Our crews clear litter from slow rivers with hand nets, and cannot see or reach what drifts below the surface. We need a tethered underwater vehicle, driven by a pilot on the bank, that nets litter, filters microplastic and measures the water.

1. Quantity: ten a year.
2. Packed, it fits a case 600 × 450 × 200 mm inside. It weighs at most 7.5 kg, so that one person launches it, and it stands unaided on the bank.
3. It works to 10 m in silty fresh water, sealed to IP68.
4. It takes our 20 m six-core tether. Crews haul by it, so allow a 200 N pull.
5. It runs half an hour at 130 W average on 14.8 V batteries, charged without opening the vehicle.
6. It holds station, nose on, in a 0.5 m/s current, turns on the spot, rises, dives, and corrects pitch and roll.
7. It can rest near the bottom with propulsion stopped, so as not to stir silt. If power or tether fails, it floats up with its catch.
8. Litter: 0.2 kg, 1 litre, pieces to 60 mm. The catch stays in without power.
9. Microplastic is filtered down to 1 micron, at 10 L/h or more.
10. It sends a live, lit picture, and reads pH, dissolved solids, turbidity, temperature and depth, out of the propulsion's wash.
11. The pilot's stop button, the main switch or a cut tether each stops every drive.
12. A failed propulsion unit is changed with hand tools, without soldering or potting on site.
13. Cost aim: 2,500 euros each in parts and labour, with no spending on moulds or dies.
14. The maker is a small printing and machining workshop. Its filament printer takes pieces up to 250 mm, and two people assemble.

**Design reasoning**

**What the river asks**

1. *Pressure.* At 10 m the water presses with 0.98 bar.
2. *Current.* At 0.5 m/s the dynamic pressure is 125 Pa. On the full front outline, 0.39 × 0.14 m, that gives about 7 N before tether and open net.
3. *Buoyancy.* A 7.5 kg limit means displacing at most about 7.5 L. Every litre of dry room must be paid for in mass, so whatever can be wet stays wet.
4. *Energy.* 130 W for half an hour is 65 Wh.

**A hull that is also the frame**

5. *Layout.* The hull itself is the pressure housing: a dry room between bulkheads at x 133 and 445, with flooded bays at nose and stern. The alternative is a round tube, about 150 mm outside round the 137 mm wide deck. It is stronger for its weight, but needs end caps and a separate frame for thrusters, net and filter. The hull prints pods, lugs and ports in one, which suits ten a year.
6. *Material.* The front half is 390 mm wide, too big for the 250 mm filament printer, and moulds are ruled out. Both halves are powder-printed in PA12, sealed with epoxy and painted. The front lies rolled 45° across the bed.
7. *Walls.* Flat flanks pay for their shape: walls are 10 mm round the dry room, thinning to 7 mm at the bulkheads, with six ring frames. Flooded bays have 5 mm. I estimate 16 MPa at 10 m, still to be pressure-tested.
8. *Seam.* A 14 mm spigot carries a 5 mm O-ring in a 3.8 mm space: 24% squeeze. It seals radially, so small gaps between the faces don't matter. River pressure closes the joint. Battery gas opens it: at the relief valve's 0.3 bar, about 440 N, or 110 N on each of four M4 screws.
9. *Ports.* Eighteen M10 fittings seal on turned aluminium seats bonded into the print, so each O-ring lies between machined faces.

**Four thrusters, none pivoting**

10. *Number.* Two level stern thrusters, 264 mm apart, give surge and yaw. Two near-upright bow thrusters give roll, and heave and pitch together. Six would add about 0.3 kg plus pods, against some 0.4 kg in hand. Pivoting ones would each need a 60 g underwater servo and a flexing lead.
11. *Drive.* Ready-made underwater thrusters, at a budget figure of 200 euros each, would take a third of the cost aim. I use flooded 2212 outrunners with direct drive, water-lubricated polymer bushes and no shaft seal.
12. *Torque.* A 62 mm propeller of 56 mm pitch needs about 10 N × 0.056 / (2π) = 0.09 N m for 10 N, before blade friction. The motor is rated 0.1 N m, with 0.2 N m peak. The stern pair then gives about 20 N, to be tested.

**Sinking quietly, coming up unasked**

13. *Ballast.* Trimmed to float with 2.2 N, the vehicle takes in 250 mL of water (2.45 N) and sinks with 0.25 N. Thrusters holding depth would stir silt.
14. *Air.* A bladder shuts in the tank's air, so none is lost. It is charged to 1.1 bar, above the river's 0.98, so it can still empty the tank at 10 m. Pressing 250 mL into 370 mL free gives 2.1 × 370 / 120 = 6.5 bar absolute, within the pump's 6 bar gauge.
15. *Tank.* If the pump stalls at 10 m, the river adds 1 bar to its 6. Aluminium tube 54 × 1 then sees 0.7 × 26.5 / 1 = 19 MPa.
16. *Failure.* The solenoid valve is open at rest, so loss of power blows the tank.

**A mouth that stays shut**

17. *Net.* A 4 mm spring-wire frame hinges between two steel skids and drops 23.5°, lowering its lip 84 mm. It is clamped to its lever, since a weld would soften the wire.
18. *Latch.* A servo crank rests 8° past dead centre on a toe of the hull, so holding takes no power. Closing is hardest with the 9 mm crank near level, its pin about 19 mm behind the hinge. In air, 2 N of litter at mid-frame then puts 2 × 122 / 19 = 12.8 N on the pin: 0.12 N m, before the frame's own weight. The servo saver slips at 0.5 N m.
19. *Snags.* The lip gives 33 mm at 65 N, storing ½ × 65 × 0.033 = 1.1 J. The bare vehicle carries ½ × 7.5 × 0.5² = 0.94 J at 0.5 m/s.

**River water in at the nose**

20. Probes, filter and lamps share the flooded nose, ahead of the propellers. A bilge pump feeds a 30 micron sleeve, then a 0.1 micron cartridge. The filtrate leaves under the belly, so the pump draws fresh river water past the probes.

**Power, stop and leads**

21. Two 14.8 V, 2.7 Ah packs hold 80 Wh and charge through the tether socket. The controller limits the total to 25 A.
22. A low-current loop runs through switch, tether and stop button; breaking it turns off the main MOSFETs.
23. Motor leads carry penetrators potted on the bench, which pass 21 mm ways in the hull. The bow's other leads share one 26-pole connector. No cable crosses a moving joint.

**Making**

- Powder-printed PA12: hull halves, nose cover, ducts, propellers, cones, filter head, camera sled, switch key. The mill trues the seam's groove and socket.
- Filament-printed PETG: cradles, yoke and pack gate, all flat plates.
- Laser-cut: stainless skids, lever and clamp bar; aluminium deck; acrylic window; silicone gasket.
- Turned: penetrators, port seats, tank plugs, filter bowl.
- Sawn: keel bars, tank tube, skid eyes.
- Bent: net frame and drain pipe.
- Circuit boards: power and controller, four layers.
- Bought: motors, speed controllers, servo, pumps, valve, probes, packs, camera, lamps, relay module and sensor board.

**Assembly and service**

1. Seal and paint the hulls, then set inserts and port seats.
2. Fit the stern fittings, then slide in the stern thrusters, each held by three M3 screws.
3. Build tank, pumps, packs and boards on the chassis at the bench. Slide it into the rear hull and screw the yoke home.
4. Fit out the bow, plug in its harness and motor leads, push it home and drive four seam screws.
5. Fit skids and net, vacuum-test at the relief valve, and trim in a tank with washers.

To reopen: remove four seam screws and the two front skid screws, and cut five net laces.

**Check against the brief**

1. Ten a year: met; nothing needs a mould.
2. Size: met, 511 × 390 × 140 mm in a case of 600 × 450 × 200, standing on its skids. Mass: estimated 7.1 kg, to be weighed.
3. 10 m and IP68: to be tested.
4. Tether: six-pole socket fitted. A 200 N upward pull on the stern eye gives 200 × 17 / (20 × 8² / 6) = 16 MPa; to be tested.
5. Half an hour at 130 W: 80 Wh against 65 on paper, but the charging line's diode keeps the packs short of full, and cold and age take more. What remains has to be measured; under 65 Wh, larger packs are needed. Charging with the hull shut: met.
6. Station: about 20 N against 7 N for the vehicle alone. Holding station, turning and diving are to be tested with the tether on. The bow pair sits forward, so heave also pitches the vehicle. Pitch therefore can't be corrected at a held depth, and that need stays open: it takes a third upright thruster, aft, whose mass and room have to be worked out.
7. Resting: to be tested. Floating up with the catch: missed once silt is aboard, and also if the mouth is open when power or tether fails, since the catch can then leave. With 0.2 kg of steel (1.7 N in water) and 0.2 N lost to hull squeeze, only 0.3 N of lift remains. Every vehicle must be trimmed, and trapped silt would use that up. So before release the trim must be made lighter and the ballast tank larger to match, which takes room on the chassis: each 0.1 N is 10 mL more water and, at the same pressure, 15 mL more tank, or 7 mm of its length. Trial dives must show how much silt stays aboard.
8. Litter: the pouch takes 1.2 L and the frame is 72 mm clear inside, so volume is met and 60 mm pieces fit the frame. Once shut, it holds without power; if power fails while the mouth is open, it stays open and the catch can leave, so that need is missed. Before release it needs a mesh flap inside, which gives way inward only, to keep the catch in. What stops the flap at the lip has to be worked out, for crews haul by the stern, and the water then pushes the catch forward. It must also fold into the 1.3 mm between the roof and the stowed pouch; whether 60 mm pieces pass it is to be tested. A square hit on the lip comes near the wire's limit, and may pass it with the water that moves along with the vehicle: just over 1 kg uses up the margin, and the flooded bays and the pouch together hold more than that. So the frame needs thicker wire, sized for that water; then to be tested.
9. Filter: 0.1 micron, about 15 L/h estimated; to be tested, and silt will slow it. If it soon falls under 10 L/h, a larger cartridge, or one of up to 1 micron, must take its place.
10. Readings: all five have sensors in the nose, out of the wash going ahead. Astern or turning, a stern thruster blows forward; if tests show that this reaches the intake, readings must pause meanwhile. Picture: camera and lamps are fitted, but the picture shares the tether's one RS-485 pair, so its frame rate is to be tested. The lamps need water cooling, so they stay off in air.
11. Stop: provided for all three cases; to be tested.
12. Thruster change: met, with its potted lead, but the hull must be opened, and for a stern unit the chassis drawn out as well. A speed controller soldered and glued in by itself would be a workshop job, and plugs on its supply leads would need room that the deck lacks. So the power board and its four controllers are one set, soldered on the bench and changed whole, even if only one controller has failed. All other leads to the set have plugs, four screws hold the board, and the controllers sit on heat-conducting tape, which a plastic wedge parts. With the chassis drawn out, a spare set goes in without soldering. The other changes due before release are not in the model yet: it still has the heavier trim and the smaller ballast tank, and it lacks the mesh flap, the thicker wire and the third upright thruster.
13. Cost: not costed; parts and labour have to be priced before release. Printed hulls, open motors and stock pumps serve it.
14. Workshop: met for the filament-printed pieces, none of which exceeds 160 mm. The hull halves need a powder printer that takes the 390 mm front; whether the maker has one or buys them in is to be settled.

design.py (build123d, millimetres) builds the pieces and their assembly, and ends with product, the parts list, where each made piece names the folder of its shop programs. Part 1 of 4:

FILE: design.py
"""A tethered river-cleaning with a dry two-part hull, four ducted thrusters, a ballast tank, a filter and a litter net.

x runs aft from the nose, y to starboard, z up. Pieces that follow the hull's lines are drawn in these coordinates.
"""

import math
from functools import cache

from build123d import *


PORT, STARBOARD = -1, 1
SIDES = (PORT, STARBOARD)
FORE, AFT, ABOVE, BELOW = (-1, 0, 0), (1, 0, 0), (0, 0, 1), (0, 0, -1)
UP = (Align.CENTER, Align.CENTER, Align.MIN)
DOWN = (Align.CENTER, Align.CENTER, Align.MAX)
PLAY, BOND, LEAD_IN = 0.3, 0.15, 0.4  # round what slips into a print; epoxy line; chamfer at a mouth
CLEAR = {3: 3.4, 4: 4.5, 5: 5.5, 10: 10.5}  # clearance holes by thread
INSERT_L = {3: 6, 4: 8, 5: 8}  # heat-set inserts by thread

# Hull lines, one row every STATION from the nose: crown z, shoulder y and z, chine y and z, bilge y and z, keel z
STATION = 50
LINES = [
    (106, 53, 98, 67, 65, 44, 44, 34),
    (118, 57.5, 109.5, 78.5, 70, 47.5, 34.5, 26),
    (128, 61, 119.5, 89.5, 75.5, 50, 30, 22),
    (135.5, 63.5, 127, 97.5, 79.5, 52, 28.5, 20.5),
    (139, 64, 130, 102, 81.5, 53.5, 28, 20),
    (140, 64, 131, 103, 82.5, 54, 28, 20),
    (139.5, 63, 130.5, 102, 83.5, 54, 28.5, 20.5),
    (137.5, 60.5, 128.5, 98.5, 84.5, 54, 30, 21.5),
    (133, 57.5, 125, 93, 85, 53, 32, 24),
    (126.5, 55, 118, 85, 85, 51, 37, 29.5),
    (117, 54, 106.5, 74, 85, 47, 45, 38),
]
SHOULDER_R, CHINE_R, BILGE_R = 5, 10, 6
LENGTH = STATION * (len(LINES) - 1)
TAIL_X, STERN_R, STERN_ARC = LENGTH + 4, 18, 62  # the stern's dome stands a little beyond the last station
WALL, END_WALL, BAY_WALL = 10, 7, 5  # round the dry room, next to its bulkheads, and round the flooded bays
FRAME_DEPTH, FRAME_TOP, FRAME_FOOT, FLANGE = 3, 4, 8, 6  # ring frames and the seam's flange
FRONT_FRAMES, REAR_FRAMES = (164, 203), (294, 326, 358, 402)
FRAME_INSET = WALL + FRAME_DEPTH
BULKHEAD_X, TRANSOM_X, BULKHEAD_T = 123, 445, 10  # the dry room lies between them
DRY_X, STERN_BAY_X = BULKHEAD_X + BULKHEAD_T, TRANSOM_X + BULKHEAD_T
POST_D = 9
ROOT_BLEND, WING_FLARE = 3.5, 2.5  # where the pods and the wings run into their walls
PRINT_ROLL = 45  # the front hull is 390 wide and lies across the corner of the powder bed

# Seam: the bow's spigot enters the rear hull and seals by an O-ring, so that both halves give together at depth. The gasket keeps grit off it.
SEAM_X, GASKET_T, GASKET_SQUEEZE, GASKET_BAND = 246, 2.5, 0.5, 3
REAR_X = SEAM_X + GASKET_T - GASKET_SQUEEZE
SEAM_SPIGOT, SOCKET_WALL, SOCKET_PLAY, SOCKET_LEAD, SEAL_R = 14, 6, 0.4, (3.5, 1.4), 22  # lead-in along and across; corner radius at the skin
SEAM_CORD, SEAM_GROOVE = 5, (3.5, 6.5, 3.4)  # from the land, width and depth: squeezed 24%, filled 79%
SPIGOT_END = REAR_X + SEAM_SPIGOT
LUG_D, LUG_FRONT = 9, 17
TOP_LUGS, TOP_LUG_REAR, TOP_LUG_ROOT = [(side * 67, 133) for side in SIDES], 6, 5
LOW_LUGS, LOW_LUG_REAR, LOW_LUG_ROOT = [(side * 64, 24) for side in SIDES], 15, 12  # a 12 mm driver passes between rail, skin and stern pod
LUGS = TOP_LUGS + LOW_LUGS
SEAM_HOLE, SPACER_BORE, SPACER_D = 4.8, 5.3, 8  # ISO 273 coarse; a spacer fills the gap between each pair of lugs

# Nose: a V-shaped mouth, closed by a sunk cover
MOUTH_X, MOUTH_Z, BROW_ANGLE, CHIN_ANGLE = 25, 67, 32, 36
MOUTH_ROW = (106.5, 53.5, 99, 73, 67, 44.5, 42.5, 33.5)  # its outline, as a row of LINES
RIM, COVER_SUNK, COVER_T = 3, 2.5, 3
NOSE_SCREWS, NOSE_SEAT_X, NOSE_GRIP = [(side * 57, 72) for side in SIDES], 33, 4
INTAKE_W, INTAKE_H, INTAKE_PITCH, INTAKE_COUNT, INTAKE_Z = 4, 14, 8, 7, 90  # under the brow
LAMPS = [(side * 45, 87) for side in SIDES]  # under the brow
LAMP_D, LAMP_L, LAMP_X, LAMP_LIP, SLEEVE_D, SLEEVE_L = 15, 20, 21, 1, 19, 15
DRAIN_L, DRAIN_W, DRAIN_PITCH, NOSE_DRAIN_X, STERN_DRAIN_X = 22, 4, 12, 106, 461  # in the floors of the bays
CEILING_Z, CEILING_RISE, GALLERY_L = 109, (4, 1), 8  # the bay's ceiling rises outboard and aft, through a gallery, to a vent in each wing, so that it holds no air

# Camera hood
HOOD_X, HOOD_END, HOOD_RAKE = 24, 150, 12
HOOD_OUTLINE = ((27, 109), (21, 113), (16.5, 133), (0, 135))  # foot, root, eave, ridge
WINDOW_OUTLINE = ((19.5, 111), (15.5, 115), (12.5, 129), (0, 131))
WINDOW_SILL, WINDOW_T, WINDOW_SUNK = 112.5, 8, 1
LENS_Z, LENS_HOLE = 121.5, 12
TRUNK_X, TRUNK_Z, TRUNK_ROOMS = 38, 104, ((31, 13), (20, 24))  # the camera's dry tunnel: width and height of its two steps
SLED_T, SLED_TAB_Z, RISER_X, RISER_W, RISER_TOP = 3, 90, 47, 14, 125
SLED_SCREWS = [(side * 9, 95) for side in SIDES]
CAMERA_X, CAMERA_L, CAMERA_W, CAMERA_HEAD = 54, 40, 27, 8.5  # ESP32-CAM

# Stern: the flooded bay is open, so that a hand reaches the tether socket, the switch, the vent and the strainer
STERN_RIM, WRENCH_D = 11.5, 20  # the opening, and the room for a socket wrench on the tube glands
STERN_VENT_Z, STERN_VENT_W, STERN_CEILING_RISE = 112, 8, (-4, 4)  # the bay's ceiling is a gable that rises aft to a notch in the opening
KNOB_D, KNOB_Z = 16, (16, 32)  # the switch's knob
KEY_W, KEY_BLADE, KEY_PROUD = 25, 5, 7
EYE_W, EYE_L, EYE_T, EYE_HOLE, EYE_Z = 20, 26, 8, 8, 98  # takes the pull of the tether

# Thrusters, in their own frame: z from the outlet to the inlet, x outboard
THRUSTER_Y = 132
BOW_X, BOW_Z, CANT = 166, 129.5, 10  # middle of the inlet; the axis leans inboard by CANT
STERN_X, STERN_Z = 402, 78.5
DUCT_L, DUCT_BORE, DUCT_LIP_D, DUCT_D, DUCT_LIP_R = 72, 65, 69, 74, 0.8
RIB_R, RIB_W, RIB_L, RIB_NOSE_R = 46, 9, 58, 6
TAB_R, TAB_Y, TAB_Z = (39.5, 43), 9, (12, 24)  # a tab beside the rib meets a fin in the pod if the duct is put in end for end
DUCT_SCREWS_Z = (14, 35, 56)
SLOT_L, SLOT_W, SLOT_Z = 17, 7, 40.5
SEAT_D, SEAT_T, SEAT_RECESS, SEAT_HOLE, ARM_W = 29, 5, 1.5, 9.5, 4
CONE_D, CONE_L, CONE_TIP_R, CONE_Z = 16, 23.5, 3.2, 56.5
MOTOR_D, MOTOR_FOOT_D, MOTOR_FOOT_T, MOTOR_TOP, BELL_T, BELL_Z = 28, 26, 5.5, 31.5, 4.5, 10.5  # 2212 outrunner
STATOR_D, STACK, STACK_Z, TEETH, MAGNETS, AIR_GAP = 22, 12, 12, 9, 12, 0.3
IRON_T = 1.5  # the bell's ring, which carries the magnets' flux
MOTOR_Z = SEAT_T - SEAT_RECESS
MOTOR_SCREWS = [Vector(r, 0).rotate(Axis.Z, 45 + 90 * k) for k, r in enumerate((8, 9.5, 8, 9.5))]  # M3 cross 16 x 19 of the 22 series
SHAFT_D, SHAFT_TOP, COLLAR_D, COLLAR_L, END_PLAY = 4, 63, 8, 4, 0.1
BUSH_D, BUSH_L, BUSH_FLANGE_D, BUSH_FLANGE_T, TUBE_D, TUBE_Z = 5.5, 4, 9.5, 0.75, 8.5, (5.5, 24)
LEAD_D, LEAD_Z = 4, 7.3  # three-core motor lead
PROP_D, PROP_PITCH, BLADES, BLADE_Z = 62, 56, 3, 22
BLADE_ROWS = ((13, 18, 2.6), (20, 25, 2.2), (26, 28, 1.9), (32, 22, 1.6))  # radius, chord, thickness
HUB_D, HUB_SKIRT_Z, HUB_TOP_T, STEM_D, STEM_Z = 32, 13, 3.5, 9, 43
HUB_SCREWS = [(side * 8.5, 0) for side in SIDES]
HUB_VENTS, HUB_VENT_D = [(0, side * 7) for side in SIDES], 4  # through bell and hub, so that an upright motor floods to its upper bush

# Pods and wings
BOW_POD_R, BOW_POD_WALL, BOW_POD_OFFSET, BOW_POD_DEPTH, BOW_POD_DROP = 45.5, 6.5, 6.5, 69, 1
WELL_REACH, WELL_R, POD_RIM_R, SPOT_D, SPOT_DEPTH = 68, 16, 1.5, 6.2, 0.2
BRACE_T, BRACE_WINDOW, BRACE_R = 8.5, (-48, -3), 8
WING_ROWS = {  # x: inner top, shoulder, leading edge, lower edge, inner bottom, each as (y, z)
    0: ((30, 96.5), (51, 97), (53, 62), (41, 54), (30, 53)),
    60: ((44, 110.5), (90, 112.5), (102, 80), (79, 57.5), (44, 51)),
    121: ((58, 115.3), (127, 127.5), (147.5, 92), (121, 58), (58, 47.5)),
}
WING_RADII = (20, 7, 4)
WING_ROOM = (56, 118)  # the wings are hollow and flooded here
BOW_LEAD_WAY, BAY_VENT, BAY_VENT_D = (103, 70), (118, 115), 6  # holes from the wing into the pod
STERN_LEAD_WAY, SERVO_LEAD_WAY = (474, 75), (478, -26)  # holes in the side and floor of the stern bay
WAY_D = 21  # a potted penetrator passes, so that thrusters and servo are changed with their leads
STERN_POD_R, STERN_POD_WALL, STERN_POD_OFFSET, STERN_POD_SLOPE, STERN_POD_WEB = 47.5, 3.5, 1.5, 30, (49, 54)
BOW_SCREW_R = BOW_POD_OFFSET + BOW_POD_R - SPOT_DEPTH
STERN_SCREW_R = STERN_POD_OFFSET + STERN_POD_R - SPOT_DEPTH

# Belly rails: steel skids, on whose eyes the vehicle stands
RAIL_Y, RAIL_T, RAIL_X, RAIL_Z, RAIL_R = 50, 5, (196, 440), (4, 24), 3
RAIL_EYES_X, RAIL_EYE_D, RAIL_EYE_HOLE, RAIL_EYE_L = range(215, 408, 32), 7, 3, 7
RAIL_EYE_Z = RAIL_EYE_D / 2
RAIL_SCREWS_X, RAIL_SCREW_Z = (208, 419), 13
RAIL_LUG_L, RAIL_LUG_T, RAIL_LUG_LEAD = 13, 9, 3  # the front lugs lead in between the rails
RAIL_FLOAT, RAIL_WASHER = 5, (3.2, 9, 0.8)  # the front hole is wide, for the hull grows more than the steel; ISO 7093 M3

# Net: weight and the flow of water open its mouth frame, as far as a stop on the hull. The servo's crank shuts it by the lever, and rests past dead centre.
HINGE_X, HINGE_Z, HINGE_DEPTH, NET_OPEN = 432, 10, 4.5, 23.5
ROD_D, ROD_BEND, NET_Y, NET_X = 4, 8, 38, (219, 400)  # mouth frame and bag
MESH_T, PLEATS, PLEAT_Z, ROOF_Z, LACE = 0.5, 4, (0.2, 22), (19.3, 25), 0.7
POUCH_FOLDS, POUCH_TOP = 12, 17.5  # the slack floor, folded for standing: it hangs out as a pouch 100 deep that takes 1.2 L
SILL_X, SILL_Z, SILL_FOAM = 217, 15.7, 5  # the lip shuts 1.3 into a square strip of foam under the belly
HEM_RIBS = ((SILL_X, SILL_Z, 5), (NET_X[1], 18.5, 3))  # x, foot and laces: the bag's roof is laced to the sill and to a rib behind it
HEM_PITCH, HEM_HOLE_Z, HEM_H = 16, 2.7, 4.5
LEVER_X, LEVER_W, TONGUE_NECK, TONGUE_END, TONGUE_W, TONGUE_ROOT = (414, 436), 80, 448, 472, 12, 22  # cut from the rails' plate
LEVER_FLOAT, TONGUE_ROOM = 1, 2  # each way between the rails, and from the tongue to the horn and the toe, which it passes wherever it floats
LEVER_EAR_X, LEVER_EAR_Y = 429, RAIL_Y - LEVER_FLOAT  # ears grip the frame's pivots next to the rails, so that its legs can't twist
CLAMP_SCREWS = [(sum(LEVER_X) / 2, side * 33.5) for side in SIDES]  # a bar clamps the frame to the lever, since a weld would soften it
LEVER_TOP = HINGE_Z - ROD_D / 2
CRANK_R, CRANK_PIN_D, CRANK_PIN_L, OVER_CENTRE, LATCH_TURN = 9, 6, 8, 8, 100
SPLINE_D, SPLINE_Z, SAVER_D, HORN_SEAT, HORN_TOP, HORN_T, HORN_W = 5.9, (11.6, 15.4), 14, 16.6, 24, 4, 7
SERVO_X, SERVO_Y = 460, -(TONGUE_W / 2 + TONGUE_ROOM + HORN_TOP)  # axis and ear plane
SERVO_Z = LEVER_TOP + CRANK_PIN_D / 2 + CRANK_R * math.cos(math.radians(OVER_CENTRE))
STOP_X, STOP_W, GUARD_Z = (468, 476), 7, 5  # the post that stops lever and crank; the servo's posts reach down to guard it
SERVO_L, SERVO_W, SERVO_EARS, SERVO_EAR_T, SERVO_UP, SERVO_DOWN, SERVO_END = 40.4, 20, 54.5, 2.5, 10, 26.7, 10.1  # standard servo
SERVO_MID = SERVO_END - SERVO_L / 2
SERVO_HOLES = [(SERVO_MID + u * 24.75, v * 5) for u in SIDES for v in SIDES]

# Bulkhead fittings: M10, with a head that a hexagon pocket holds, and a thin nut inside, which a straight socket wrench reaches.
# The head bears on a turned seat that is bonded into the print and stands proud of it, so the O-ring 10 x 1.5 lies between machined faces: squeezed 20%, filled 78%.
GLAND_D, GLAND_L, GLAND_PLAIN, GLAND_HEX, GLAND_HEAD, NUT_T, HEX_POCKET = 10, 17, 5, 17, 8, 5, 3
GLAND_BORE, CUP_D, CUP_L = 4.5, 8, 6  # the lead is potted in the cup
PORT_SEAT_D, PORT_SEAT_T, PORT_SEAT_PROUD, PORT_CORD, PORT_RECESS_D, PORT_RECESS = 16, 4, 0.5, 1.5, 13.8, 1.2
BOW_GLANDS, LAMP_GLANDS = [(side * 62, 81) for side in SIDES], [(side * 52.5, 101) for side in SIDES]
BILGE_GLAND, TURBIDITY_PORT = [(side * 31, 100) for side in SIDES]
PH_PORT, TDS_PORT, TEMPERATURE_PORT, DEPTH_PORT = (-42, 53), (-19, 46), (48, 60), (-21, 69)
STERN_GLANDS = [(side * 56, 84) for side in SIDES]
VENT_PORT, TETHER_PORT, SWITCH_PORT = (-33, 83), (0, 78), (33, 83)

# Filter: a bilge pump and a clear bowl on one head, in the nose bay. River water comes in at the nose and passes the probes; the filtrate leaves under the belly.
# The 0.1 micron cartridge lets about 15 L/h through; one of 5 micron fits the same nipple.
FILTER_X, FILTER_T, FILTER_Y, FILTER_Z, FILTER_POST = 92, 14, 21, 69, 22
FILTER_SCREWS = [(0, FILTER_Z + way * FILTER_POST) for way in SIDES]
BILGE_D, BILGE_L, BILGE_SPOUT, BILGE_SCREW_R, PASSAGE_D = 34, 50, 10, 11.5, 6
BOWL_D, BOWL_BORE, BOWL_L, BOWL_FLOOR, BOWL_SEAT_D, SPIGOT_L = 44, 38, 54, 6, 49, 3
RING_BORE, RING_CORD, RING_SEAT_D, RING_SEAT_DEPTH = 11, 2, 15.8, 1.6  # O-rings 11 x 2 at the pump and the outfall
BOWL_RING, BOWL_CORD, BOWL_GROOVE = 40, 1.5, (2.1, 1.2)  # O-ring 40 x 1.5; width and depth of its groove
FINE_BORE, FINE_D, COARSE_D, NIPPLE_Z, NIPPLE_LEAD, OUTLET_R, OUTLET_D = 18, 26, 30, 17, (3, 1), 5.3, 2.6
NEST_L, NEST_PLAY = 4.5, 0.6  # the bowl's floor centres the elements and their far seal
OUTFALL_D, OUTFALL_X, OUTFALL_WALL = 8, 115, 3  # the filtrate's passage in the hull
END_SEAL_T, END_SEAL_SQUEEZE = 3, 0.5  # the tie screw clamps the elements between two flat rings of soft rubber
ELEMENT_Z = SPIGOT_L + END_SEAL_T - END_SEAL_SQUEEZE
ELEMENT_L = BOWL_L - BOWL_FLOOR - ELEMENT_Z - END_SEAL_T + END_SEAL_SQUEEZE

# Chassis: two keel bars, two cradles, a yoke and a deck, slid into the rear hull as one
SLIDE = 0.8  # between the cradles and the ring frames
CRADLE_T, CRADLE_W, POCKET, FRONT_CRADLE_X, YOKE_X, REAR_CRADLE_X = 12, 114, 4, 158, 288, 352
CRADLE_FLOOR, CRADLE_NOTCH, BRIDGE_W, BRIDGE_H = 3, 24, 28, 3  # the tank's pockets are open above and below, and the yoke bridges it through the deck
YOKE_W, YOKE_SCREWS = 160, [(side * 73, 83) for side in SIDES]
KEEL_W, KEEL_H, KEEL_Y, KEEL_Z, KEEL_TAP, KEEL_DRILL = 15, 10, 33.5, 45.5, 11, 14
KEEL_X = FRONT_CRADLE_X + CRADLE_T
KEEL_L = REAR_CRADLE_X - KEEL_X
DECK_Z, DECK_T, DECK_W, DECK_END, DECK_SCREW_Y, DECK_R = 91, 2, 114, 412, 23.5, 3
DECK_TOP = DECK_Z + DECK_T
DECK_SCREWS = [(x + CRADLE_T / 2, side * DECK_SCREW_Y) for x in (FRONT_CRADLE_X, YOKE_X, REAR_CRADLE_X) for side in SIDES]
PAD_D, PAD_T, PAD_SET = 12, 4, 3  # pads of sponge rubber, free and as squeezed
PACK_L, PACK_W, PACK_H, PACK_X, CUSHION_T = 125, 28, 35, 223.5, 2
GATE_T, GATE_W, GATE_TOP = 3, 100, 68  # the packs are charged in place; with the gate off and the straps slack, they slide out forward
STRAPPED_H = PACK_H + CUSHION_T + DECK_T
PACK_Y = (DECK_W - PACK_W) / 2
STRAP_W, STRAP_T, STRAP_X = 20, 1.5, 238
LEAK_X, LEAK_SIZE = 280, (10, 6, 2)  # the leak probe, on the lowest floor of the dry room

# Trim: a fixed strip of sheet lead inside, and a stack of washers under each flooded bay, 0.13 N apiece, which is set for 2.2 N of lift on a level keel.
# That floats the rated catch from 10 m: 0.2 kg of steel weighs 1.7 N in water, and the hull's squeeze takes 0.2 N.
WEIGHT_L, WEIGHT_W, WEIGHT_T, WEIGHT_R, WEIGHT_X = 80, 22, 3, 165, 183.5  # between the ring frames
TRIM_STUDS, TRIM_COUNTS = ((72, 0, 21.5), (458, 29, 27.5)), (4, 3)  # the rear stack balances the servo
TRIM_WASHER, TRIM_STUD_L, TRIM_BOSS_D, TRIM_BOSS_H = (5.3, 40, 1.5), 25, 14, 13

# Ballast: the tank's air is shut in a bladder, which the compressor keeps at 1.1 bar over the air outside, above the river's pressure at 10 m; it takes 0.4 L from the dry room, and none is lost.
# The pump presses 250 mL of water into the 370 mL that the tank has free, until its sensor reads 5.5 bar: 2.45 N. The valve is open at rest, so a stop or a flat battery blows the tank.
TANK_D, TANK_WALL, TANK_Z, TANK_PORT_R, TANK_TAP = 54, 1, 63, 14, 7  # drawn tube
PLUG_L, PLUG_FLANGE, PLUG_CUP_D, PLUG_CUP_L = 8, 2, 49, 7  # the plugs are bonded in, and the front one is hollow
TANK_BORE = TANK_D - 2 * TANK_WALL
PLUG_D = TANK_BORE - 2 * BOND
TANK_X, TANK_END = FRONT_CRADLE_X + CRADLE_FLOOR + PAD_SET + PLUG_FLANGE, REAR_CRADLE_X + CRADLE_T - CRADLE_FLOOR  # start of the tube, and face of the ported plug
TANK_L = TANK_END - PLUG_FLANGE - TANK_X
BLADDER_T, BLADDER_GAP, BLADDER_NECK, BLADDER_FOLD = 0.4, 3, 12, 9
PIPE_D, PIPE_WALL, PIPE_BEND, PIPE_NECK, PIPE_CRANK = 4, 0.5, 10, 7, 40  # the drain pipe leaves its plug straight and is cranked down to the floor
PIPE_HOLE, PIPE_HOLES = 2, range(6, 150, 12)  # from its far end
PIPE_Y = PIPE_D / 2 + PLAY - TANK_BORE / 2
PIPE_LANDS = -PLUG_L - PIPE_NECK + (PIPE_Y + TANK_PORT_R) / math.tan(math.radians(PIPE_CRANK))
SENSOR_D, SENSOR_L, STRAINER_D, STRAINER_L = 10, 18, 12, 24
TANK_PORTS = [Vector(0, -TANK_PORT_R).rotate(Axis.Z, 120 * k) for k in range(3)]  # drain, water, air
PLUG_PORTS = [*TANK_PORTS, Vector()]  # the sensor sits in the middle
DRAIN_Z, PUMP_END = TANK_Z - TANK_PORT_R, REAR_CRADLE_X + POCKET
PUMP_D, PUMP_L, PUMP_Y, PUMP_Z, PUMP_PORT, PUMP_PORT_D, PUMP_LEAD_X = 27, 60, 43, 67, 6, 11, 310  # 370 size
GROMMETS, GROMMET_HOLE, GROMMET_BORE, GROMMET_LIP = [(PUMP_LEAD_X, side * PUMP_Y) for side in SIDES], 12, 8, 2  # the pumps' leads pass the deck here
TUBE_OD, TUBE_ID, FITTING_L, FITTING_THREAD, TUBE_IN, SHORT_IN = 6, 4, 19, 5, 17, 12  # tube and how far it enters its fittings
VALVE_X, VALVE_BODY, VALVE_COIL, VALVE_L = 402, 16, 20, 36
TUBE_END, GLAND_PLUG = STERN_BAY_X + 27, (13, 6)  # the tubes pass glands that are slackened from the stern bay
VALVE_SCREWS = [(VALVE_X, side * 6) for side in SIDES]
SERVO_GLAND, INLET_PORT = [(side * PUMP_Y, PUMP_Z - PUMP_PORT) for side in SIDES]
OUTLET_PORT = (0, DRAIN_Z)
NOSE_PORTS = [*BOW_GLANDS, *LAMP_GLANDS, BILGE_GLAND, PH_PORT, TURBIDITY_PORT, TDS_PORT, TEMPERATURE_PORT, DEPTH_PORT]
STERN_PORTS = [*STERN_GLANDS, SERVO_GLAND, INLET_PORT, OUTLET_PORT, VENT_PORT, TETHER_PORT, SWITCH_PORT]

# Boards: middle x, length, width and holes; sockets are measured from the middle
STANDOFF_D, STANDOFF_L, BOARD_T, BOARD_HOLE, BOARD_R = 4.2, 6, 1.6, 3.2, 2
BOARD_Z = DECK_Z + STANDOFF_L
BOARD_TOP = BOARD_Z + BOARD_T
MEGA_X, MEGA_L, MEGA_W, MEGA_ROW, HEADER_H = 190.5, 53.3, 101.6, 24.1, 8.5  # Arduino Mega 2560
MEGA_HOLES = [(-MEGA_ROW, 36.8), (-MEGA_ROW, -45.7), (MEGA_ROW, 35.6), (MEGA_ROW, -39.4)]
SHIELD_W, SHIELD_LIFT, SHIELD_SOCKET = 98, 2.5, (5, 4.3)  # depth and height of its side-entry JST GH sockets
HEADER_PIN, HEADER_JAW, HEADER_PIN_L = 0.64, 0.6, 6  # square pins of the 2.54 series, and the contacts that grip them
SHIELD_TOP = BOARD_TOP + HEADER_H + SHIELD_LIFT + BOARD_T
MEGA_HEADERS = ((-MEGA_ROW, (-41, 24)), (MEGA_ROW, (-35, 31)))
POWER_X, POWER_L, POWER_W = 252, 64, 92
POWER_HOLES = [(u * 28, v * 42) for u in SIDES for v in SIDES]
POWER_SOCKETS = {"port lamp": (-28, -28), "Mega": (-28, -13), "starboard lamp": (-28, 28), "relays": (28, -12.5), "controller": (28, 11.5), "switch": (-28, 14)}
BOW_PADS, STERN_PADS = ((-8, 41), (-14, 41)), ((28, 27), (28, 33))  # plus and minus to a speed controller, to either side
XT60_X, XT60_PITCH, XT60_DEPTH, XT60_Z, WIRE_HOLE = 13, 7.2, 16.4, 4.2, 2.15
RELAY_X, RELAY_L, RELAY_W, RELAY_PITCH, RELAY_ROW, TERMINAL_H = 315.5, 55, 75, 16, 22, 10
RELAY_HOLES = [(u * 24.5, v * 34.5) for u in SIDES for v in SIDES]
CONTROL_X, CONTROL_L, CONTROL_W = 378, 56, 80
CONTROL_HOLES = [(u * 24, v * 36) for u in SIDES for v in SIDES]
CONTROL_SOCKETS = {"Mega": (-24, -24), "power": (-24, 9.5), "camera": (-24, -11), "depth": (-24, 26.5), "servo": (24, -22), "tether": (24, 0), "tank": (24, 18)}
BOARDS = ((MEGA_X, MEGA_HOLES), (POWER_X, POWER_HOLES), (RELAY_X, RELAY_HOLES), (CONTROL_X, CONTROL_HOLES))
STANDOFFS = [(x + u, v) for x, holes in BOARDS for u, v in holes]
ESC_L, ESC_W, ESC_H, ESC_Y, ESC_X, EAR_MARGIN = 30, 14, 6, 61.5, (193, 327), 2  # on ears of the deck, which takes their heat
HARNESS_X, HARNESS_W, HARNESS_Z, HARNESS_LATCH = (249, 274), 37, (117.5, 124.5), 1.5  # the one plug for the bow's leads stands out of the spigot, latch up
BEND = 3.3  # radius of a cable's bend, in diameters


# ---------------------------------------------------------------- places and tools


def across(x):
    """The plane square to the keel at x: its own x is the vehicle's y, its y is z, and it faces aft."""
    return Plane.YZ.offset(x)


def facing(at, way):
    """A place whose z points along way."""
    return Location(Plane(origin=at, z_dir=way, x_dir=(1, 0, 0) if abs(way[0]) < 0.9 else (0, 1, 0)))


def on(x, spots, way):
    """Places at (y, z) spots in the plane at x."""
    return [facing((x, y, z), way) for y, z in spots]


def bow_frame(side):
    lean = math.radians(CANT)
    axis, outboard = Vector(0, -side * math.sin(lean), math.cos(lean)), Vector(0, side * math.cos(lean), math.sin(lean))
    return Plane(Vector(BOW_X, side * THRUSTER_Y, BOW_Z) - axis * DUCT_L, outboard, axis)


def stern_frame(side):
    return Plane((STERN_X + DUCT_L, side * THRUSTER_Y, STERN_Z), (0, side, 0), FORE)


def rib_places(radius, frame=Plane.XY):
    """The row of three screws along a duct's rib, facing outboard at that radius."""
    return [frame.location * facing((radius, 0, z), AFT) for z in DUCT_SCREWS_Z]


def rail_places(x, y):
    return [facing((x, side * y, RAIL_SCREW_Z), (0, side, 0)) for side in SIDES]


def servo_place(u=0, v=0, w=0):
    return Plane((SERVO_X, SERVO_Y, SERVO_Z), FORE, (0, 1, 0)).location * Pos(u, v, w)


def bore(places, d, depth, lead=0):
    """Sinks a hole at each place into the part that is being built, with a lead-in at its mouth."""
    mouth = [(d / 2, -lead), (d / 2 + lead, 0)] if lead else [(d / 2, 0)]
    with Locations(*places):
        add(turned([(0, 0), (0, -depth), (d / 2, -depth), *mouth]), mode=Mode.SUBTRACT)


def insert_holes(places, thread):
    bore(places, thread + 1, INSERT_L[thread] + 1.5, LEAD_IN)


def turned(profile):
    """A solid of revolution about z, from (radius, z) corners."""
    with BuildPart() as body:
        with BuildSketch(Plane.XZ):
            Polygon(*profile, align=None)
        revolve(axis=Axis.Z)
    return body.part


def block(x, y, z, mode=Mode.ADD):
    """A box between two values each of x, y and z, in the part that is being built."""
    with Locations((sum(x) / 2, sum(y) / 2, sum(z) / 2)):
        Box(*(abs(b - a) for a, b in (x, y, z)), mode=mode)


def span(middle, size):
    return middle - size / 2, middle + size / 2


# ---------------------------------------------------------------- the skin


def lines_at(x):
    """The row of LINES at x, on fair curves through the stations."""
    k = min(max(int(x // STATION), 0), len(LINES) - 2)
    t, (b, c) = x / STATION - k, LINES[k : k + 2]
    a = LINES[k - 1] if k else [3 * p - 3 * q + r for p, q, r in zip(*LINES[:3])]
    d = LINES[k + 2] if k + 2 < len(LINES) else [p - 3 * q + 3 * r for p, q, r in zip(*LINES[-3:])]
    return tuple(q + t * (r - p + t * (2 * p - 5 * q + 4 * r - s + t * (3 * (q - r) + s - p))) / 2 for p, q, r, s in zip(a, b, c, d))


@cache
def outline(row, inset=0, radii=(SHOULDER_R, CHINE_R, BILGE_R)):
    """Arched deck, bevelled flanks and arched belly, inset from the skin."""
    crown, *corners, keel = row
    shoulder, chine, bilge = corners = [Vector(y, z) for y, z in zip(corners[::2], corners[1::2])]
    deck, belly = [Vector(1, 0).rotate(Axis.Z, -2 * math.degrees(math.atan2(z - p.Y, p.X))) for z, p in ((crown, shoulder), (keel, bilge))]
    inward = [way.normalized().rotate(Axis.Z, -90) for way in (deck, chine - shoulder, bilge - chine, -belly)]
    right = [p + (a + b) * inset / (1 + a.dot(b)) for p, a, b in zip(corners, inward, inward[1:])]
    left = [Vector(-p.X, p.Y) for p in right]
    with BuildSketch() as section:
        with BuildLine():
            ThreePointArc(left[0], (0, crown - inset), right[0])
            Polyline(*right)
            ThreePointArc(right[2], (0, keel + inset), left[2])
            Polyline(*left[::-1])
        make_face()
        for *pair, radius in zip(left, right, radii):
            fillet([section.vertices().sort_by_distance(p)[0] for p in pair], radius)
    return section.sketch.face()


def hull_wire(x, inset=0):
    return (across(x) * outline(lines_at(x), inset)).outer_wire()


def seal_face(x, inset):
    """An outline of the spigot, its groove or its socket; all are parallel to each other."""
    return across(x) * outline(lines_at(SEAM_X), inset, (SEAL_R - inset,) * 3)


def seal_body(*rows):
    """A solid through such outlines, given as (x, inset)."""
    return Solid.make_loft([seal_face(*row).outer_wire() for row in rows], ruled=True)


def hull_body(start, end, inset=0):
    steps = max(round((end - start) / 27), 2)
    return Solid.make_loft([hull_wire(start + (end - start) * k / steps, inset) for k in range(steps + 1)])


def stern_round():
    """The rounded end of the rear hull, and the x where it begins."""
    start = TAIL_X - STERN_R * math.sin(math.radians(STERN_ARC))
    turns = [math.radians(STERN_ARC * k / 5) for k in range(6)]
    return Solid.make_loft([hull_wire(start + STERN_R * math.sin(a), STERN_R * (1 - math.cos(a))) for a in turns]), start


def dry_room(bulkhead, seam, frames):
    """The inside of a hull half, between its ring frames and its flange."""
    way, slope = math.copysign(1, seam - bulkhead), (FRAME_FOOT - FRAME_TOP) / 2
    foot = lambda x, end: END_WALL if end != way and x == min(frames, key=lambda f: f * way) else WALL
    rows = [(bulkhead, END_WALL), (seam - way * (FLANGE + slope), WALL), (seam - way * FLANGE, FRAME_INSET), (seam + way * (SEAM_SPIGOT + FLANGE), FRAME_INSET)]
    rows += [(x + end * width / 2, inset) for x in frames for end in SIDES for width, inset in ((FRAME_TOP, FRAME_INSET), (FRAME_FOOT, foot(x, end)))]
    return Solid.make_loft([hull_wire(*row) for row in sorted(rows)], ruled=True)


def wing_wire(side, x, inset=0, flare=0):
    shares = [math.prod((x - b) / (a - b) for b in WING_ROWS if b != a) for a in WING_ROWS]
    rise = flare * math.tan(math.radians(CANT))
    corners = [sum((Vector(side * (y + flare), z + rise) * share for (y, z), share in zip(track, shares)), Vector()) for track in zip(*WING_ROWS.values())]
    with BuildSketch() as section:
        Polygon(*corners[::-side], align=None)
        if inset:
            offset(amount=-inset, kind=Kind.INTERSECTION)
        for corner, radius in zip(corners[1:4], WING_RADII):
            fillet(section.vertices().sort_by_distance(corner)[0], radius * (0.3 + 0.7 * x / max(WING_ROWS)))
    return (across(x) * section.sketch.face()).outer_wire()


def wing_body(side, start, end, inset=0):
    """The swept fairing from the nose to a bow pod."""
    return Solid.make_loft([wing_wire(side, start + (end - start) * k / 3, inset) for k in range(4)])


def wing_with_blend(side):
    """The wing, and its end that flares out into the pod's wall and runs on flush into the rim."""
    start, end = max(WING_ROWS) - 2 * WING_FLARE, max(WING_ROWS)
    blend = Solid.make_loft([wing_wire(side, start + (end - start) * t, flare=WING_FLARE * t * t) for t in (0, 0.5, 1)])
    return [wing_body(side, min(WING_ROWS), start), blend, Solid.extrude(Face(wing_wire(side, end, flare=WING_FLARE)), (POD_RIM_R, 0, 0))]


def root_blend(side, ends, through, slope):
    """The cove between the upper flank and the top of a pod's wall, which passes through a point (y, z) and rises outboard by slope."""
    wires, out = [], Vector(1, 0).rotate(Axis.Z, slope)
    for x in (ends[0], sum(ends) / 2, ends[1]):
        row = lines_at(x)
        chine, up = Vector(*row[3:5]), (Vector(*row[1:3]) - Vector(*row[3:5])).normalized()
        root = chine + up * ((Vector(through) - chine).cross(out).Z / up.cross(out).Z)
        free = (up + out).normalized()
        a, middle, b, back = [across(x).from_local_coords((side * p.X, p.Y)) for p in (
            root + up * ROOT_BLEND - free * 0.2, root + free * ROOT_BLEND / 3, root + out * ROOT_BLEND - free * 0.2, root - free * 1.5)]
        wires.append(Wire([Edge.make_three_point_arc(a, middle, b), Edge.make_line(b, back), Edge.make_line(back, a)]))
    return Solid.make_loft(wires)


def arch(corners, sill):
    """The hood's section: flared feet, leaning cheeks and a cambered top, closed by an arc through sill."""
    foot, root, eave, ridge = corners
    with BuildSketch() as section:
        with BuildLine():
            for side in SIDES:
                Polyline(*[(side * y, z) for y, z in (foot, root, eave)])
            ThreePointArc((-eave[0], eave[1]), ridge, eave)
            ThreePointArc((-foot[0], foot[1]), (0, sill), foot)
        make_face()
        for corner, radius in ((root, 6), (eave, 1.5), (foot, 0.6)):
            fillet([v for v in section.vertices() if abs(v.Y - corner[1]) < 0.1], radius)
    return section.sketch.face()


def hood_front(depth=0):
    """The raked plane of the hood's front, or one that lies depth behind it; its y is the height above the floor."""
    rake = math.radians(HOOD_RAKE)
    up = Vector(math.sin(rake), 0, math.cos(rake))
    return Plane(Vector(HOOD_X, 0, WINDOW_SILL) - up * WINDOW_SILL, (0, 1, 0), (math.cos(rake), 0, -math.sin(rake))).offset(depth)


def hood_body():
    with BuildPart() as hood:
        extrude(across(HOOD_X - 4) * arch(HOOD_OUTLINE, HOOD_OUTLINE[0][1] - 1), HOOD_END - HOOD_X, dir=AFT)
        split(bisect_by=hood_front(), keep=Keep.TOP)
    return hood.part


def mouth(depth=0):
    """All that lies ahead of the V of the nose, which is moved aft so that its faces are sunk by depth."""
    x, reach = MOUTH_X + depth / math.cos(math.radians(CHIN_ANGLE)), 60
    lips = [(x - reach * math.tan(math.radians(angle)), MOUTH_Z + way * reach) for way, angle in ((1, BROW_ANGLE), (-1, CHIN_ANGLE))]
    with BuildPart() as notch:
        with BuildSketch(Plane.XZ):
            Polygon((x, MOUTH_Z), lips[0], (-reach, lips[0][1]), (-reach, lips[1][1]), lips[1], align=None)
        extrude(amount=2 * reach, both=True)
    return notch.part


def mouth_plug(inset):
    """What fills the mouth as far as the back of the nose cover."""
    with BuildPart() as plug:
        extrude(across(-MOUTH_X) * outline(MOUTH_ROW, inset), 3 * MOUTH_X, dir=AFT)
        add(mouth(COVER_SUNK + COVER_T), mode=Mode.INTERSECT)
    return plug.part


def pod_seat(frame, radius):
    """Cuts the keyway for a duct's rib, open toward the outlet, and the spot-faced holes for its screws, and adds the fin beside it."""
    with Locations(frame):
        block((TAB_R[0], RIB_R), (RIB_W / 2 + 2 * PLAY, TAB_Y), TAB_Z)
    with Locations(frame.location * Pos(RIB_R, 0, 0)):
        Box(RIB_W, RIB_W + 2 * PLAY, (DUCT_L + RIB_L) / 2 + PLAY, align=(Align.MAX, Align.CENTER, Align.MIN), mode=Mode.SUBTRACT)
    bore(rib_places(radius + 1, frame), SPOT_D, 1)
    bore(rib_places(radius, frame), CLEAR[3], radius - RIB_R + 1)


def bow_pod_body(side):
    """A ring round the duct, with two walls back to the hull; the rear one is an open brace."""
    frame = bow_frame(side)
    top = frame.offset(DUCT_L - BOW_POD_DROP)
    with BuildPart() as pod:
        with BuildSketch(top, mode=Mode.PRIVATE) as well:
            with Locations((BOW_POD_OFFSET, 0)):
                Circle(BOW_POD_R - BOW_POD_WALL)
                Rectangle(WELL_REACH + BOW_POD_OFFSET, 2 * (BOW_POD_R - BOW_POD_WALL), align=(Align.MAX, Align.CENTER))
            fillet(well.vertices().group_by(Axis.X)[0], WELL_R)
        with BuildSketch(top):
            with Locations((BOW_POD_OFFSET, 0)):
                Circle(BOW_POD_R)
                Rectangle(WELL_REACH + 20, 2 * BOW_POD_R, align=(Align.MAX, Align.CENTER))
        extrude(amount=-BOW_POD_DEPTH)
        extrude(well.sketch, -BOW_POD_DEPTH, mode=Mode.SUBTRACT)
        with BuildSketch(Plane(top.from_local_coords((sum(BRACE_WINDOW) / 2, 0, -BOW_POD_DEPTH / 2)), frame.x_dir, AFT)):
            RectangleRounded(BRACE_WINDOW[1] - BRACE_WINDOW[0], BOW_POD_DEPTH - 2 * BRACE_T, BRACE_R)
        extrude(amount=BOW_POD_R + 1, mode=Mode.SUBTRACT)
        fillet([e for f in pod.faces().filter_by(top) if f.inner_wires() for e in f.edges()], POD_RIM_R)
        pod_seat(frame, BOW_SCREW_R)
        for way in SIDES:
            wall = span(BOW_X + way * (BOW_POD_R - BOW_POD_WALL / 2), BOW_POD_WALL - POD_RIM_R)
            add(root_blend(side, wall, (abs(top.origin.Y), top.origin.Z), CANT))
    return pod.part


def stern_pod_body(side):
    """A teardrop band: level from the bilge, round the duct, and down a slope into the flank."""
    slope, middle = math.radians(STERN_POD_SLOPE), THRUSTER_Y + STERN_POD_OFFSET
    with BuildPart() as pod:
        with BuildSketch(across(STERN_X)):
            for r, web, mode in zip((STERN_POD_R, STERN_POD_R - STERN_POD_WALL), STERN_POD_WEB, (Mode.ADD, Mode.SUBTRACT)):
                y, z = middle - r * math.sin(slope), STERN_Z + r * math.cos(slope)
                with BuildLine():
                    Polyline((side * y, z), (side * web, z - (y - web) * math.tan(slope)), (side * web, STERN_Z - r), (side * middle, STERN_Z - r))
                    ThreePointArc((side * middle, STERN_Z - r), (side * (middle + r), STERN_Z), (side * y, z))
                make_face(mode=mode)
        extrude(amount=DUCT_L, dir=AFT)
        fillet([e for f in pod.faces().filter_by(Axis.X) for e in f.edges()], POD_RIM_R - 0.3)
        pod_seat(stern_frame(side), STERN_SCREW_R)
        crest = (middle - STERN_POD_R * math.sin(slope), STERN_Z + STERN_POD_R * math.cos(slope))
        add(root_blend(side, span(STERN_X + DUCT_L / 2, DUCT_L - POD_RIM_R), crest, STERN_POD_SLOPE))
    return pod.part


def lugs_body(x, length, spots, root):
    """A pair of seam lugs, each drawn out into a web toward the middle of the hull."""
    with BuildPart() as lugs:
        with BuildSketch(across(x)):
            for y, z in spots:
                inward = (Vector(0, STERN_Z) - Vector(y, z)).normalized()
                SlotCenterPoint(Vector(y, z) + inward * root / 2, (y, z), LUG_D)
        extrude(amount=length)
        fillet([e for f in lugs.faces().group_by(Axis.X)[-1 if length > 0 else 0] for e in f.edges()], 0.5 if length > 0 else 1.5)
    return lugs.part


def rail_lugs(x, lead=0):
    """Two lugs, which run out aft in a ramp of that length."""
    fore, aft = span(x, RAIL_LUG_L)
    foot = RAIL_SCREW_Z - RAIL_LUG_L / 2
    with BuildPart() as lugs:
        for side in SIDES:
            block((fore, aft + lead), (side * (RAIL_Y - RAIL_LUG_T), side * RAIL_Y), (foot, lines_at(x)[6] + 2))
        if lead:
            chamfer([e for e in lugs.edges().filter_by(Axis.Z).group_by(Axis.X)[-1] if abs(e.center().Y) > RAIL_Y - 1], lead)
    return lugs.part


def hem_holes(x, foot, laces, side):
    """In a rib, one of the two holes that each lace passes; the web between them is as thick as an eye's wall."""
    apart = (RAIL_EYE_D + RAIL_EYE_HOLE) / 2
    return [(x, (k - (laces - 1) / 2) * HEM_PITCH + side * apart / 2, foot + HEM_HOLE_Z) for k in range(laces)]


def hem_rib(x, foot, laces):
    with BuildPart() as rib:
        block((x, x + RAIL_EYE_L), span(0, laces * HEM_PITCH), (foot, lines_at(x)[6]))
        bore([facing(at, FORE) for side in SIDES for at in hem_holes(x, foot, laces, side)], RAIL_EYE_HOLE, RAIL_EYE_L)
    return rib.part


def trim_boss(at, height):
    with Locations(at):
        Cylinder(TRIM_BOSS_D / 2, height, align=UP)


def gland_holes(places):
    with BuildPart(mode=Mode.PRIVATE) as pocket:
        with BuildSketch(Plane.XY.offset(-PORT_SEAT_PROUD)):
            RegularPolygon((GLAND_HEX + PLAY) / 2, 6, major_radius=False)
        extrude(amount=PORT_SEAT_PROUD + HEX_POCKET + 1)
    with Locations(*places):
        add(pocket.part, mode=Mode.SUBTRACT)
    bore(places, PORT_SEAT_D + 2 * BOND, PORT_SEAT_T)
    bore(places, CLEAR[GLAND_D], BULKHEAD_T + 1)

def ceiling(x, z, length, rise):
    """All that lies over a bay's ceiling. Its middle line ends aft at (x, z), and it rises outboard and aft by two angles."""
    reach = THRUSTER_Y + BOW_POD_R
    eave = z + reach * math.tan(math.radians(rise[0]))
    with BuildPart() as above:
        with BuildSketch(across(x)):
            Polygon((-reach, eave), (0, z), (reach, eave), (reach, 2 * z), (-reach, 2 * z), align=None)
        extrude(amount=length, dir=Vector(FORE).rotate(Axis.Y, -rise[1]))
    return above.part


def drain_slots(x, ys, turn=0):
    with BuildPart() as slots:
        with BuildSketch():
            with Locations(*[(x, y) for y in ys]):
                SlotOverall(DRAIN_L, DRAIN_W, rotation=turn)
        extrude(amount=lines_at(x)[7] + 2 * BAY_WALL + 1)
    return slots.part


# ---------------------------------------------------------------- hull, covers and rails


def nose_bay():
    """The flooded room in the nose and the wings, round the camera's trunk and the posts."""
    with BuildPart() as bay:
        add(hull_body(-1, BULKHEAD_X - HEX_POCKET, BAY_WALL))
        add(mouth(COVER_SUNK + COVER_T), mode=Mode.SUBTRACT)
        add([wing_body(side, *WING_ROOM, BAY_WALL) for side in SIDES])
        block((WING_ROOM[1] - GALLERY_L, WING_ROOM[1]), span(0, 2 * BOW_LEAD_WAY[0]), (TRUNK_Z, 2 * TRUNK_Z))
        add(ceiling(BULKHEAD_X, CEILING_Z, BULKHEAD_X, CEILING_RISE), mode=Mode.SUBTRACT)
        block((TRUNK_X - BAY_WALL, DRY_X), span(0, TRUNK_ROOMS[0][0] + 2 * BAY_WALL), (TRUNK_Z - BAY_WALL, 2 * TRUNK_Z), Mode.SUBTRACT)
        block((HOOD_X - BAY_WALL, TRUNK_X + 2), span(0, 2 * (WINDOW_OUTLINE[0][0] + BAY_WALL)), (TRUNK_Z, 2 * TRUNK_Z), Mode.SUBTRACT)
        bore(on(FILTER_X + FILTER_T, FILTER_SCREWS, FORE), POST_D + 1, DRY_X - FILTER_X)
        bore([filter_place(STARBOARD, -FILTER_T)], RING_SEAT_D + 2 * OUTFALL_WALL, DRY_X - FILTER_X)
        block((OUTFALL_X - OUTFALL_D / 2 - OUTFALL_WALL, DRY_X), span(FILTER_Y, OUTFALL_D + 2 * OUTFALL_WALL), (0, FILTER_Z), Mode.SUBTRACT)
        for y, z in NOSE_SCREWS:
            block((NOSE_SEAT_X, NOSE_SEAT_X + 10), (y - math.copysign(POST_D / 2, y), 2 * y), span(z, POST_D), Mode.SUBTRACT)
    return bay.part


def make_front_hull():
    # Sintered in nylon, sealed with epoxy and painted, since pods and hull in one are too large for a filament printer
    with BuildPart() as room:
        add(dry_room(DRY_X, SEAM_X, FRONT_FRAMES))
        block((HARNESS_X[0] - 1, HARNESS_X[1]), span(0, HARNESS_W + 3), (HARNESS_Z[1], 2 * HARNESS_Z[1]), Mode.SUBTRACT)
        for width, height in TRUNK_ROOMS:
            block((TRUNK_X, DRY_X + FRAME_FOOT), span(0, width), (TRUNK_Z, TRUNK_Z + height))
    (start, width, depth), face = SEAM_GROOVE, SOCKET_WALL + SOCKET_PLAY
    with BuildPart() as spigot:
        extrude(across(SEAM_X) * outline(lines_at(SEAM_X), GASKET_BAND), REAR_X - SEAM_X, dir=AFT)  # this land holds the gasket and sets its squeeze
        extrude(seal_face(REAR_X, face), start, dir=AFT)
        extrude(seal_face(REAR_X + start, face + depth), width, dir=AFT)
        add(seal_body((REAR_X + start + width, face), (SPIGOT_END - 1.5, face), (SPIGOT_END, face + 1)))
    with BuildPart() as hull:
        add([hull_body(-2, SEAM_X), spigot.part])
        add([hood_body(), *(piece for side in SIDES for piece in wing_with_blend(side))])
        add([lugs_body(SEAM_X, -LUG_FRONT, TOP_LUGS, TOP_LUG_ROOT), lugs_body(SEAM_X, -LUG_FRONT, LOW_LUGS, LOW_LUG_ROOT), *(bow_pod_body(side) for side in SIDES)])
        add(rail_lugs(RAIL_SCREWS_X[0], RAIL_LUG_LEAD))
        add(hem_rib(*HEM_RIBS[0]))
        add(mouth(), mode=Mode.SUBTRACT)
        add(mouth_plug(RIM), mode=Mode.SUBTRACT)
        add([nose_bay(), room.part], mode=Mode.SUBTRACT)
        trim_boss(TRIM_STUDS[0], TRIM_BOSS_H)
        with BuildSketch(hood_front(-1)):
            add(arch(WINDOW_OUTLINE, WINDOW_SILL))
            offset(amount=BOND)
        extrude(amount=1 + WINDOW_SUNK + WINDOW_T, mode=Mode.SUBTRACT)
        bore(on(HOOD_X + WINDOW_T, [(0, LENS_Z)], FORE), LENS_HOLE, WINDOW_T)
        gland_holes(on(BULKHEAD_X, NOSE_PORTS, FORE))
        bore(on(NOSE_SEAT_X, NOSE_SCREWS, AFT), POST_D + 2 * PLAY, NOSE_SEAT_X - MOUTH_X)
        insert_holes([*on(NOSE_SEAT_X, NOSE_SCREWS, FORE), *on(DRY_X, SLED_SCREWS, AFT), *rail_places(RAIL_SCREWS_X[0], RAIL_Y)], 3)
        insert_holes([*on(SEAM_X, LUGS, AFT), *on(FILTER_X + FILTER_T, FILTER_SCREWS, FORE)], 4)
        insert_holes([facing(TRIM_STUDS[0], BELOW)], 5)
        bore([filter_place(STARBOARD, -FILTER_T)], RING_SEAT_D, RING_SEAT_DEPTH)
        bore([filter_place(STARBOARD, -FILTER_T)], OUTFALL_D + 2, OUTFALL_X + OUTFALL_D / 2 + 1 - FILTER_X - FILTER_T)
        bore([facing((OUTFALL_X, FILTER_Y, 0), BELOW)], OUTFALL_D, FILTER_Z)
        for (y, z), d in ((BOW_LEAD_WAY, WAY_D), (BAY_VENT, BAY_VENT_D)):
            bore(on(WING_ROOM[1] - 1, [(side * y, z) for side in SIDES], FORE), d, 2 * BOW_POD_WALL)
        add(drain_slots(NOSE_DRAIN_X, [-k * DRAIN_PITCH for k in range(3)]), mode=Mode.SUBTRACT)
    with BuildPart() as rolled:
        add(hull.part, rotation=(PRINT_ROLL, 0, 0))
    return rolled.part


def latch_posts():
    """Two posts for the servo's ears, and one that stops the lever when the mouth is open and, by its toe, the crank when it is shut."""
    for way in SIDES:
        x = [SERVO_X - SERVO_MID + way * reach for reach in (SERVO_L / 2 + PLAY, SERVO_EARS / 2 + 2)]
        block(x, (SERVO_Y - 10, SERVO_Y), (GUARD_Z, lines_at(max(x))[6] + 1))
    tip = Vector(TONGUE_END - HINGE_X, LEVER_TOP - HINGE_Z).rotate(Axis.Z, NET_OPEN)
    toe_x = SERVO_X + CRANK_R * math.sin(math.radians(OVER_CENTRE)) + HORN_W / 2
    inner, top = -TONGUE_W / 2 - TONGUE_ROOM, lines_at(STOP_X[1])[7] + 2
    block(STOP_X, (inner - STOP_W, TONGUE_W / 2), (HINGE_Z + tip.Y, top))
    block(STOP_X, (inner - STOP_W, inner), (LEVER_TOP, top))
    block((toe_x, STOP_X[1]), (inner - STOP_W, inner), (LEVER_TOP, LEVER_TOP + CRANK_PIN_D - 1))


def make_rear_hull():
    # Sintered in nylon, sealed with epoxy and painted, since pods and hull in one are too large for a filament printer
    end, end_x = stern_round()
    boss_x, socket_end, (lead_l, lead_w) = YOKE_X + CRADLE_T, SPIGOT_END + 2 * PLAY, SOCKET_LEAD
    with BuildPart() as room:
        add(dry_room(TRANSOM_X, socket_end, REAR_FRAMES))
        for y, z in YOKE_SCREWS:
            block((boss_x, boss_x + CRADLE_T), (y - math.copysign(POST_D / 2 + 1, y), 2 * y), span(z, POST_D + 2), Mode.SUBTRACT)
    with BuildPart() as bay:
        add(hull_body(STERN_BAY_X + HEX_POCKET, end_x + 1, BAY_WALL))
        add(ceiling(end_x + 2, STERN_VENT_Z, TAIL_X - STERN_BAY_X, STERN_CEILING_RISE), mode=Mode.SUBTRACT)
        with BuildSketch(across(end_x - 2)):
            with Locations((0, STERN_VENT_Z - STERN_VENT_W)):
                SlotOverall(2 * STERN_VENT_W, STERN_VENT_W, rotation=90)
        extrude(amount=2 * STERN_R)
        extrude(across(end_x - 2) * outline(lines_at(TAIL_X), STERN_RIM), 2 * STERN_R, dir=AFT)
        with Locations(*on(STERN_BAY_X + GLAND_HEAD, [SERVO_GLAND, OUTLET_PORT, INLET_PORT], AFT)):
            Cylinder(WRENCH_D / 2, TAIL_X - STERN_BAY_X, align=UP)
        with BuildSketch(Plane.XY.offset(EYE_Z)):
            with Locations((STERN_BAY_X, 0)):
                SlotOverall(2 * EYE_L, EYE_W)
            with Locations((STERN_BAY_X + EYE_L - EYE_W / 2, 0)):
                Circle(EYE_HOLE / 2, mode=Mode.SUBTRACT)
        extrude(amount=EYE_T / 2, both=True, mode=Mode.SUBTRACT)
    with BuildPart() as hull:
        add([hull_body(REAR_X, end_x), end])
        add([lugs_body(REAR_X, TOP_LUG_REAR, TOP_LUGS, TOP_LUG_ROOT), lugs_body(REAR_X, LOW_LUG_REAR, LOW_LUGS, LOW_LUG_ROOT), *(stern_pod_body(side) for side in SIDES)])
        add(rail_lugs(RAIL_SCREWS_X[1]))
        add(hem_rib(*HEM_RIBS[1]))
        latch_posts()
        trim_boss(TRIM_STUDS[1], TRIM_BOSS_H)
        add(seal_body((REAR_X, SOCKET_WALL - lead_w), (REAR_X + lead_l, SOCKET_WALL), (socket_end, SOCKET_WALL)), mode=Mode.SUBTRACT)
        add([room.part, bay.part], mode=Mode.SUBTRACT)
        gland_holes(on(STERN_BAY_X, STERN_PORTS, AFT))
        bore(on(REAR_X, LUGS, FORE), SEAM_HOLE, LOW_LUG_REAR)
        insert_holes([*rail_places(RAIL_SCREWS_X[1], RAIL_Y), *(servo_place(u, v) for u, v in SERVO_HOLES)], 3)
        insert_holes(on(boss_x, YOKE_SCREWS, FORE), 4)
        insert_holes([facing(TRIM_STUDS[1], BELOW)], 5)
        x, z = STERN_LEAD_WAY
        bore([facing((x, side * lines_at(x - WAY_D / 2)[3], z), (0, side, 0)) for side in SIDES], WAY_D, WAY_D + BAY_WALL)
        bore([facing((*SERVO_LEAD_WAY, STERN_Z - STERN_POD_R), BELOW)], WAY_D, WAY_D - BAY_WALL)
        add(drain_slots(STERN_DRAIN_X, [0], 90), mode=Mode.SUBTRACT)
    return hull.part


def make_seam_ring():
    """The O-ring as it lies in the spigot's groove."""
    start, width, depth = SEAM_GROOVE
    path = seal_face(REAR_X + start + width / 2, SOCKET_WALL + (SOCKET_PLAY + depth) / 2).outer_wire()
    with BuildPart() as ring:
        with BuildSketch(Plane(path @ 0, AFT, path % 0)):
            Circle(SEAM_CORD / 2)
        sweep(path=path)
    return ring.part


def make_seam_gasket():
    with BuildPart() as gasket:
        with BuildSketch():
            add(outline(lines_at(SEAM_X)))
            add(outline(lines_at(SEAM_X), GASKET_BAND), mode=Mode.SUBTRACT)
        extrude(amount=GASKET_T)
    return gasket.part


def make_nose_cover():
    with BuildPart() as cover:
        add(mouth_plug(RIM + PLAY))
        with Locations(*on(LAMP_X + SLEEVE_L, LAMPS, AFT)):
            Cylinder(SLEEVE_D / 2, LAMP_X + SLEEVE_L, align=DOWN)
        with Locations(*on(NOSE_SEAT_X, NOSE_SCREWS, AFT)):
            Cylinder(POST_D / 2, NOSE_SEAT_X, align=DOWN)
        add(mouth(COVER_SUNK), mode=Mode.SUBTRACT)
        bore(on(LAMP_X + SLEEVE_L, LAMPS, AFT), LAMP_D + 2 * BOND, SLEEVE_L, LEAD_IN)
        bore(on(0, LAMPS, FORE), LAMP_D - 2 * LAMP_LIP, LAMP_X)
        bore(on(0, NOSE_SCREWS, FORE), SPOT_D, NOSE_SEAT_X - NOSE_GRIP)
        bore(on(0, NOSE_SCREWS, FORE), CLEAR[3], NOSE_SEAT_X)
        with BuildSketch(across(0)):
            with Locations((0, INTAKE_Z)), GridLocations(INTAKE_PITCH, 0, INTAKE_COUNT, 1):
                SlotOverall(INTAKE_H, INTAKE_W, rotation=90)
        extrude(amount=NOSE_SEAT_X, mode=Mode.SUBTRACT)
    return cover.part


def make_window():
    with BuildPart() as window:
        extrude(arch(WINDOW_OUTLINE, WINDOW_SILL), WINDOW_T, dir=ABOVE)
    return window.part


def make_camera_sled():
    width = TRUNK_ROOMS[0][0] - 2 * PLAY
    with BuildPart() as sled:
        block((RISER_X, DRY_X + SLED_T), span(0, width), (TRUNK_Z, TRUNK_Z + SLED_T))
        chamfer(sled.edges().filter_by(Axis.Z).group_by(Axis.X)[0], 2)
        block((DRY_X, DRY_X + SLED_T), span(0, width), (SLED_TAB_Z, TRUNK_Z))
        block((RISER_X, RISER_X + SLED_T), span(0, RISER_W), (TRUNK_Z, RISER_TOP))
        bore(on(DRY_X, SLED_SCREWS, FORE), CLEAR[3], SLED_T)
    return sled.part


def make_switch_key():
    """A cap on the switch's knob, whose blade stands out of the stern."""
    roof, top = KNOB_Z[1] + 2, TAIL_X + KEY_PROUD - STERN_BAY_X
    with BuildPart() as key:
        with BuildSketch(Plane.XY.offset(sum(KNOB_Z) / 2)):
            Circle(KNOB_D / 2 + 2)
        extrude(amount=roof - sum(KNOB_Z) / 2)
        with BuildSketch(Plane.XY.offset(roof)):
            SlotOverall(KEY_W, KEY_BLADE)
        extrude(amount=top - roof)
        fillet(key.edges().group_by(Axis.Z)[-1], 1)
        bore([facing((0, 0, sum(KNOB_Z) / 2), BELOW)], KNOB_D + 2 * BOND, (KNOB_Z[1] - KNOB_Z[0]) / 2, LEAD_IN)
    return key.part
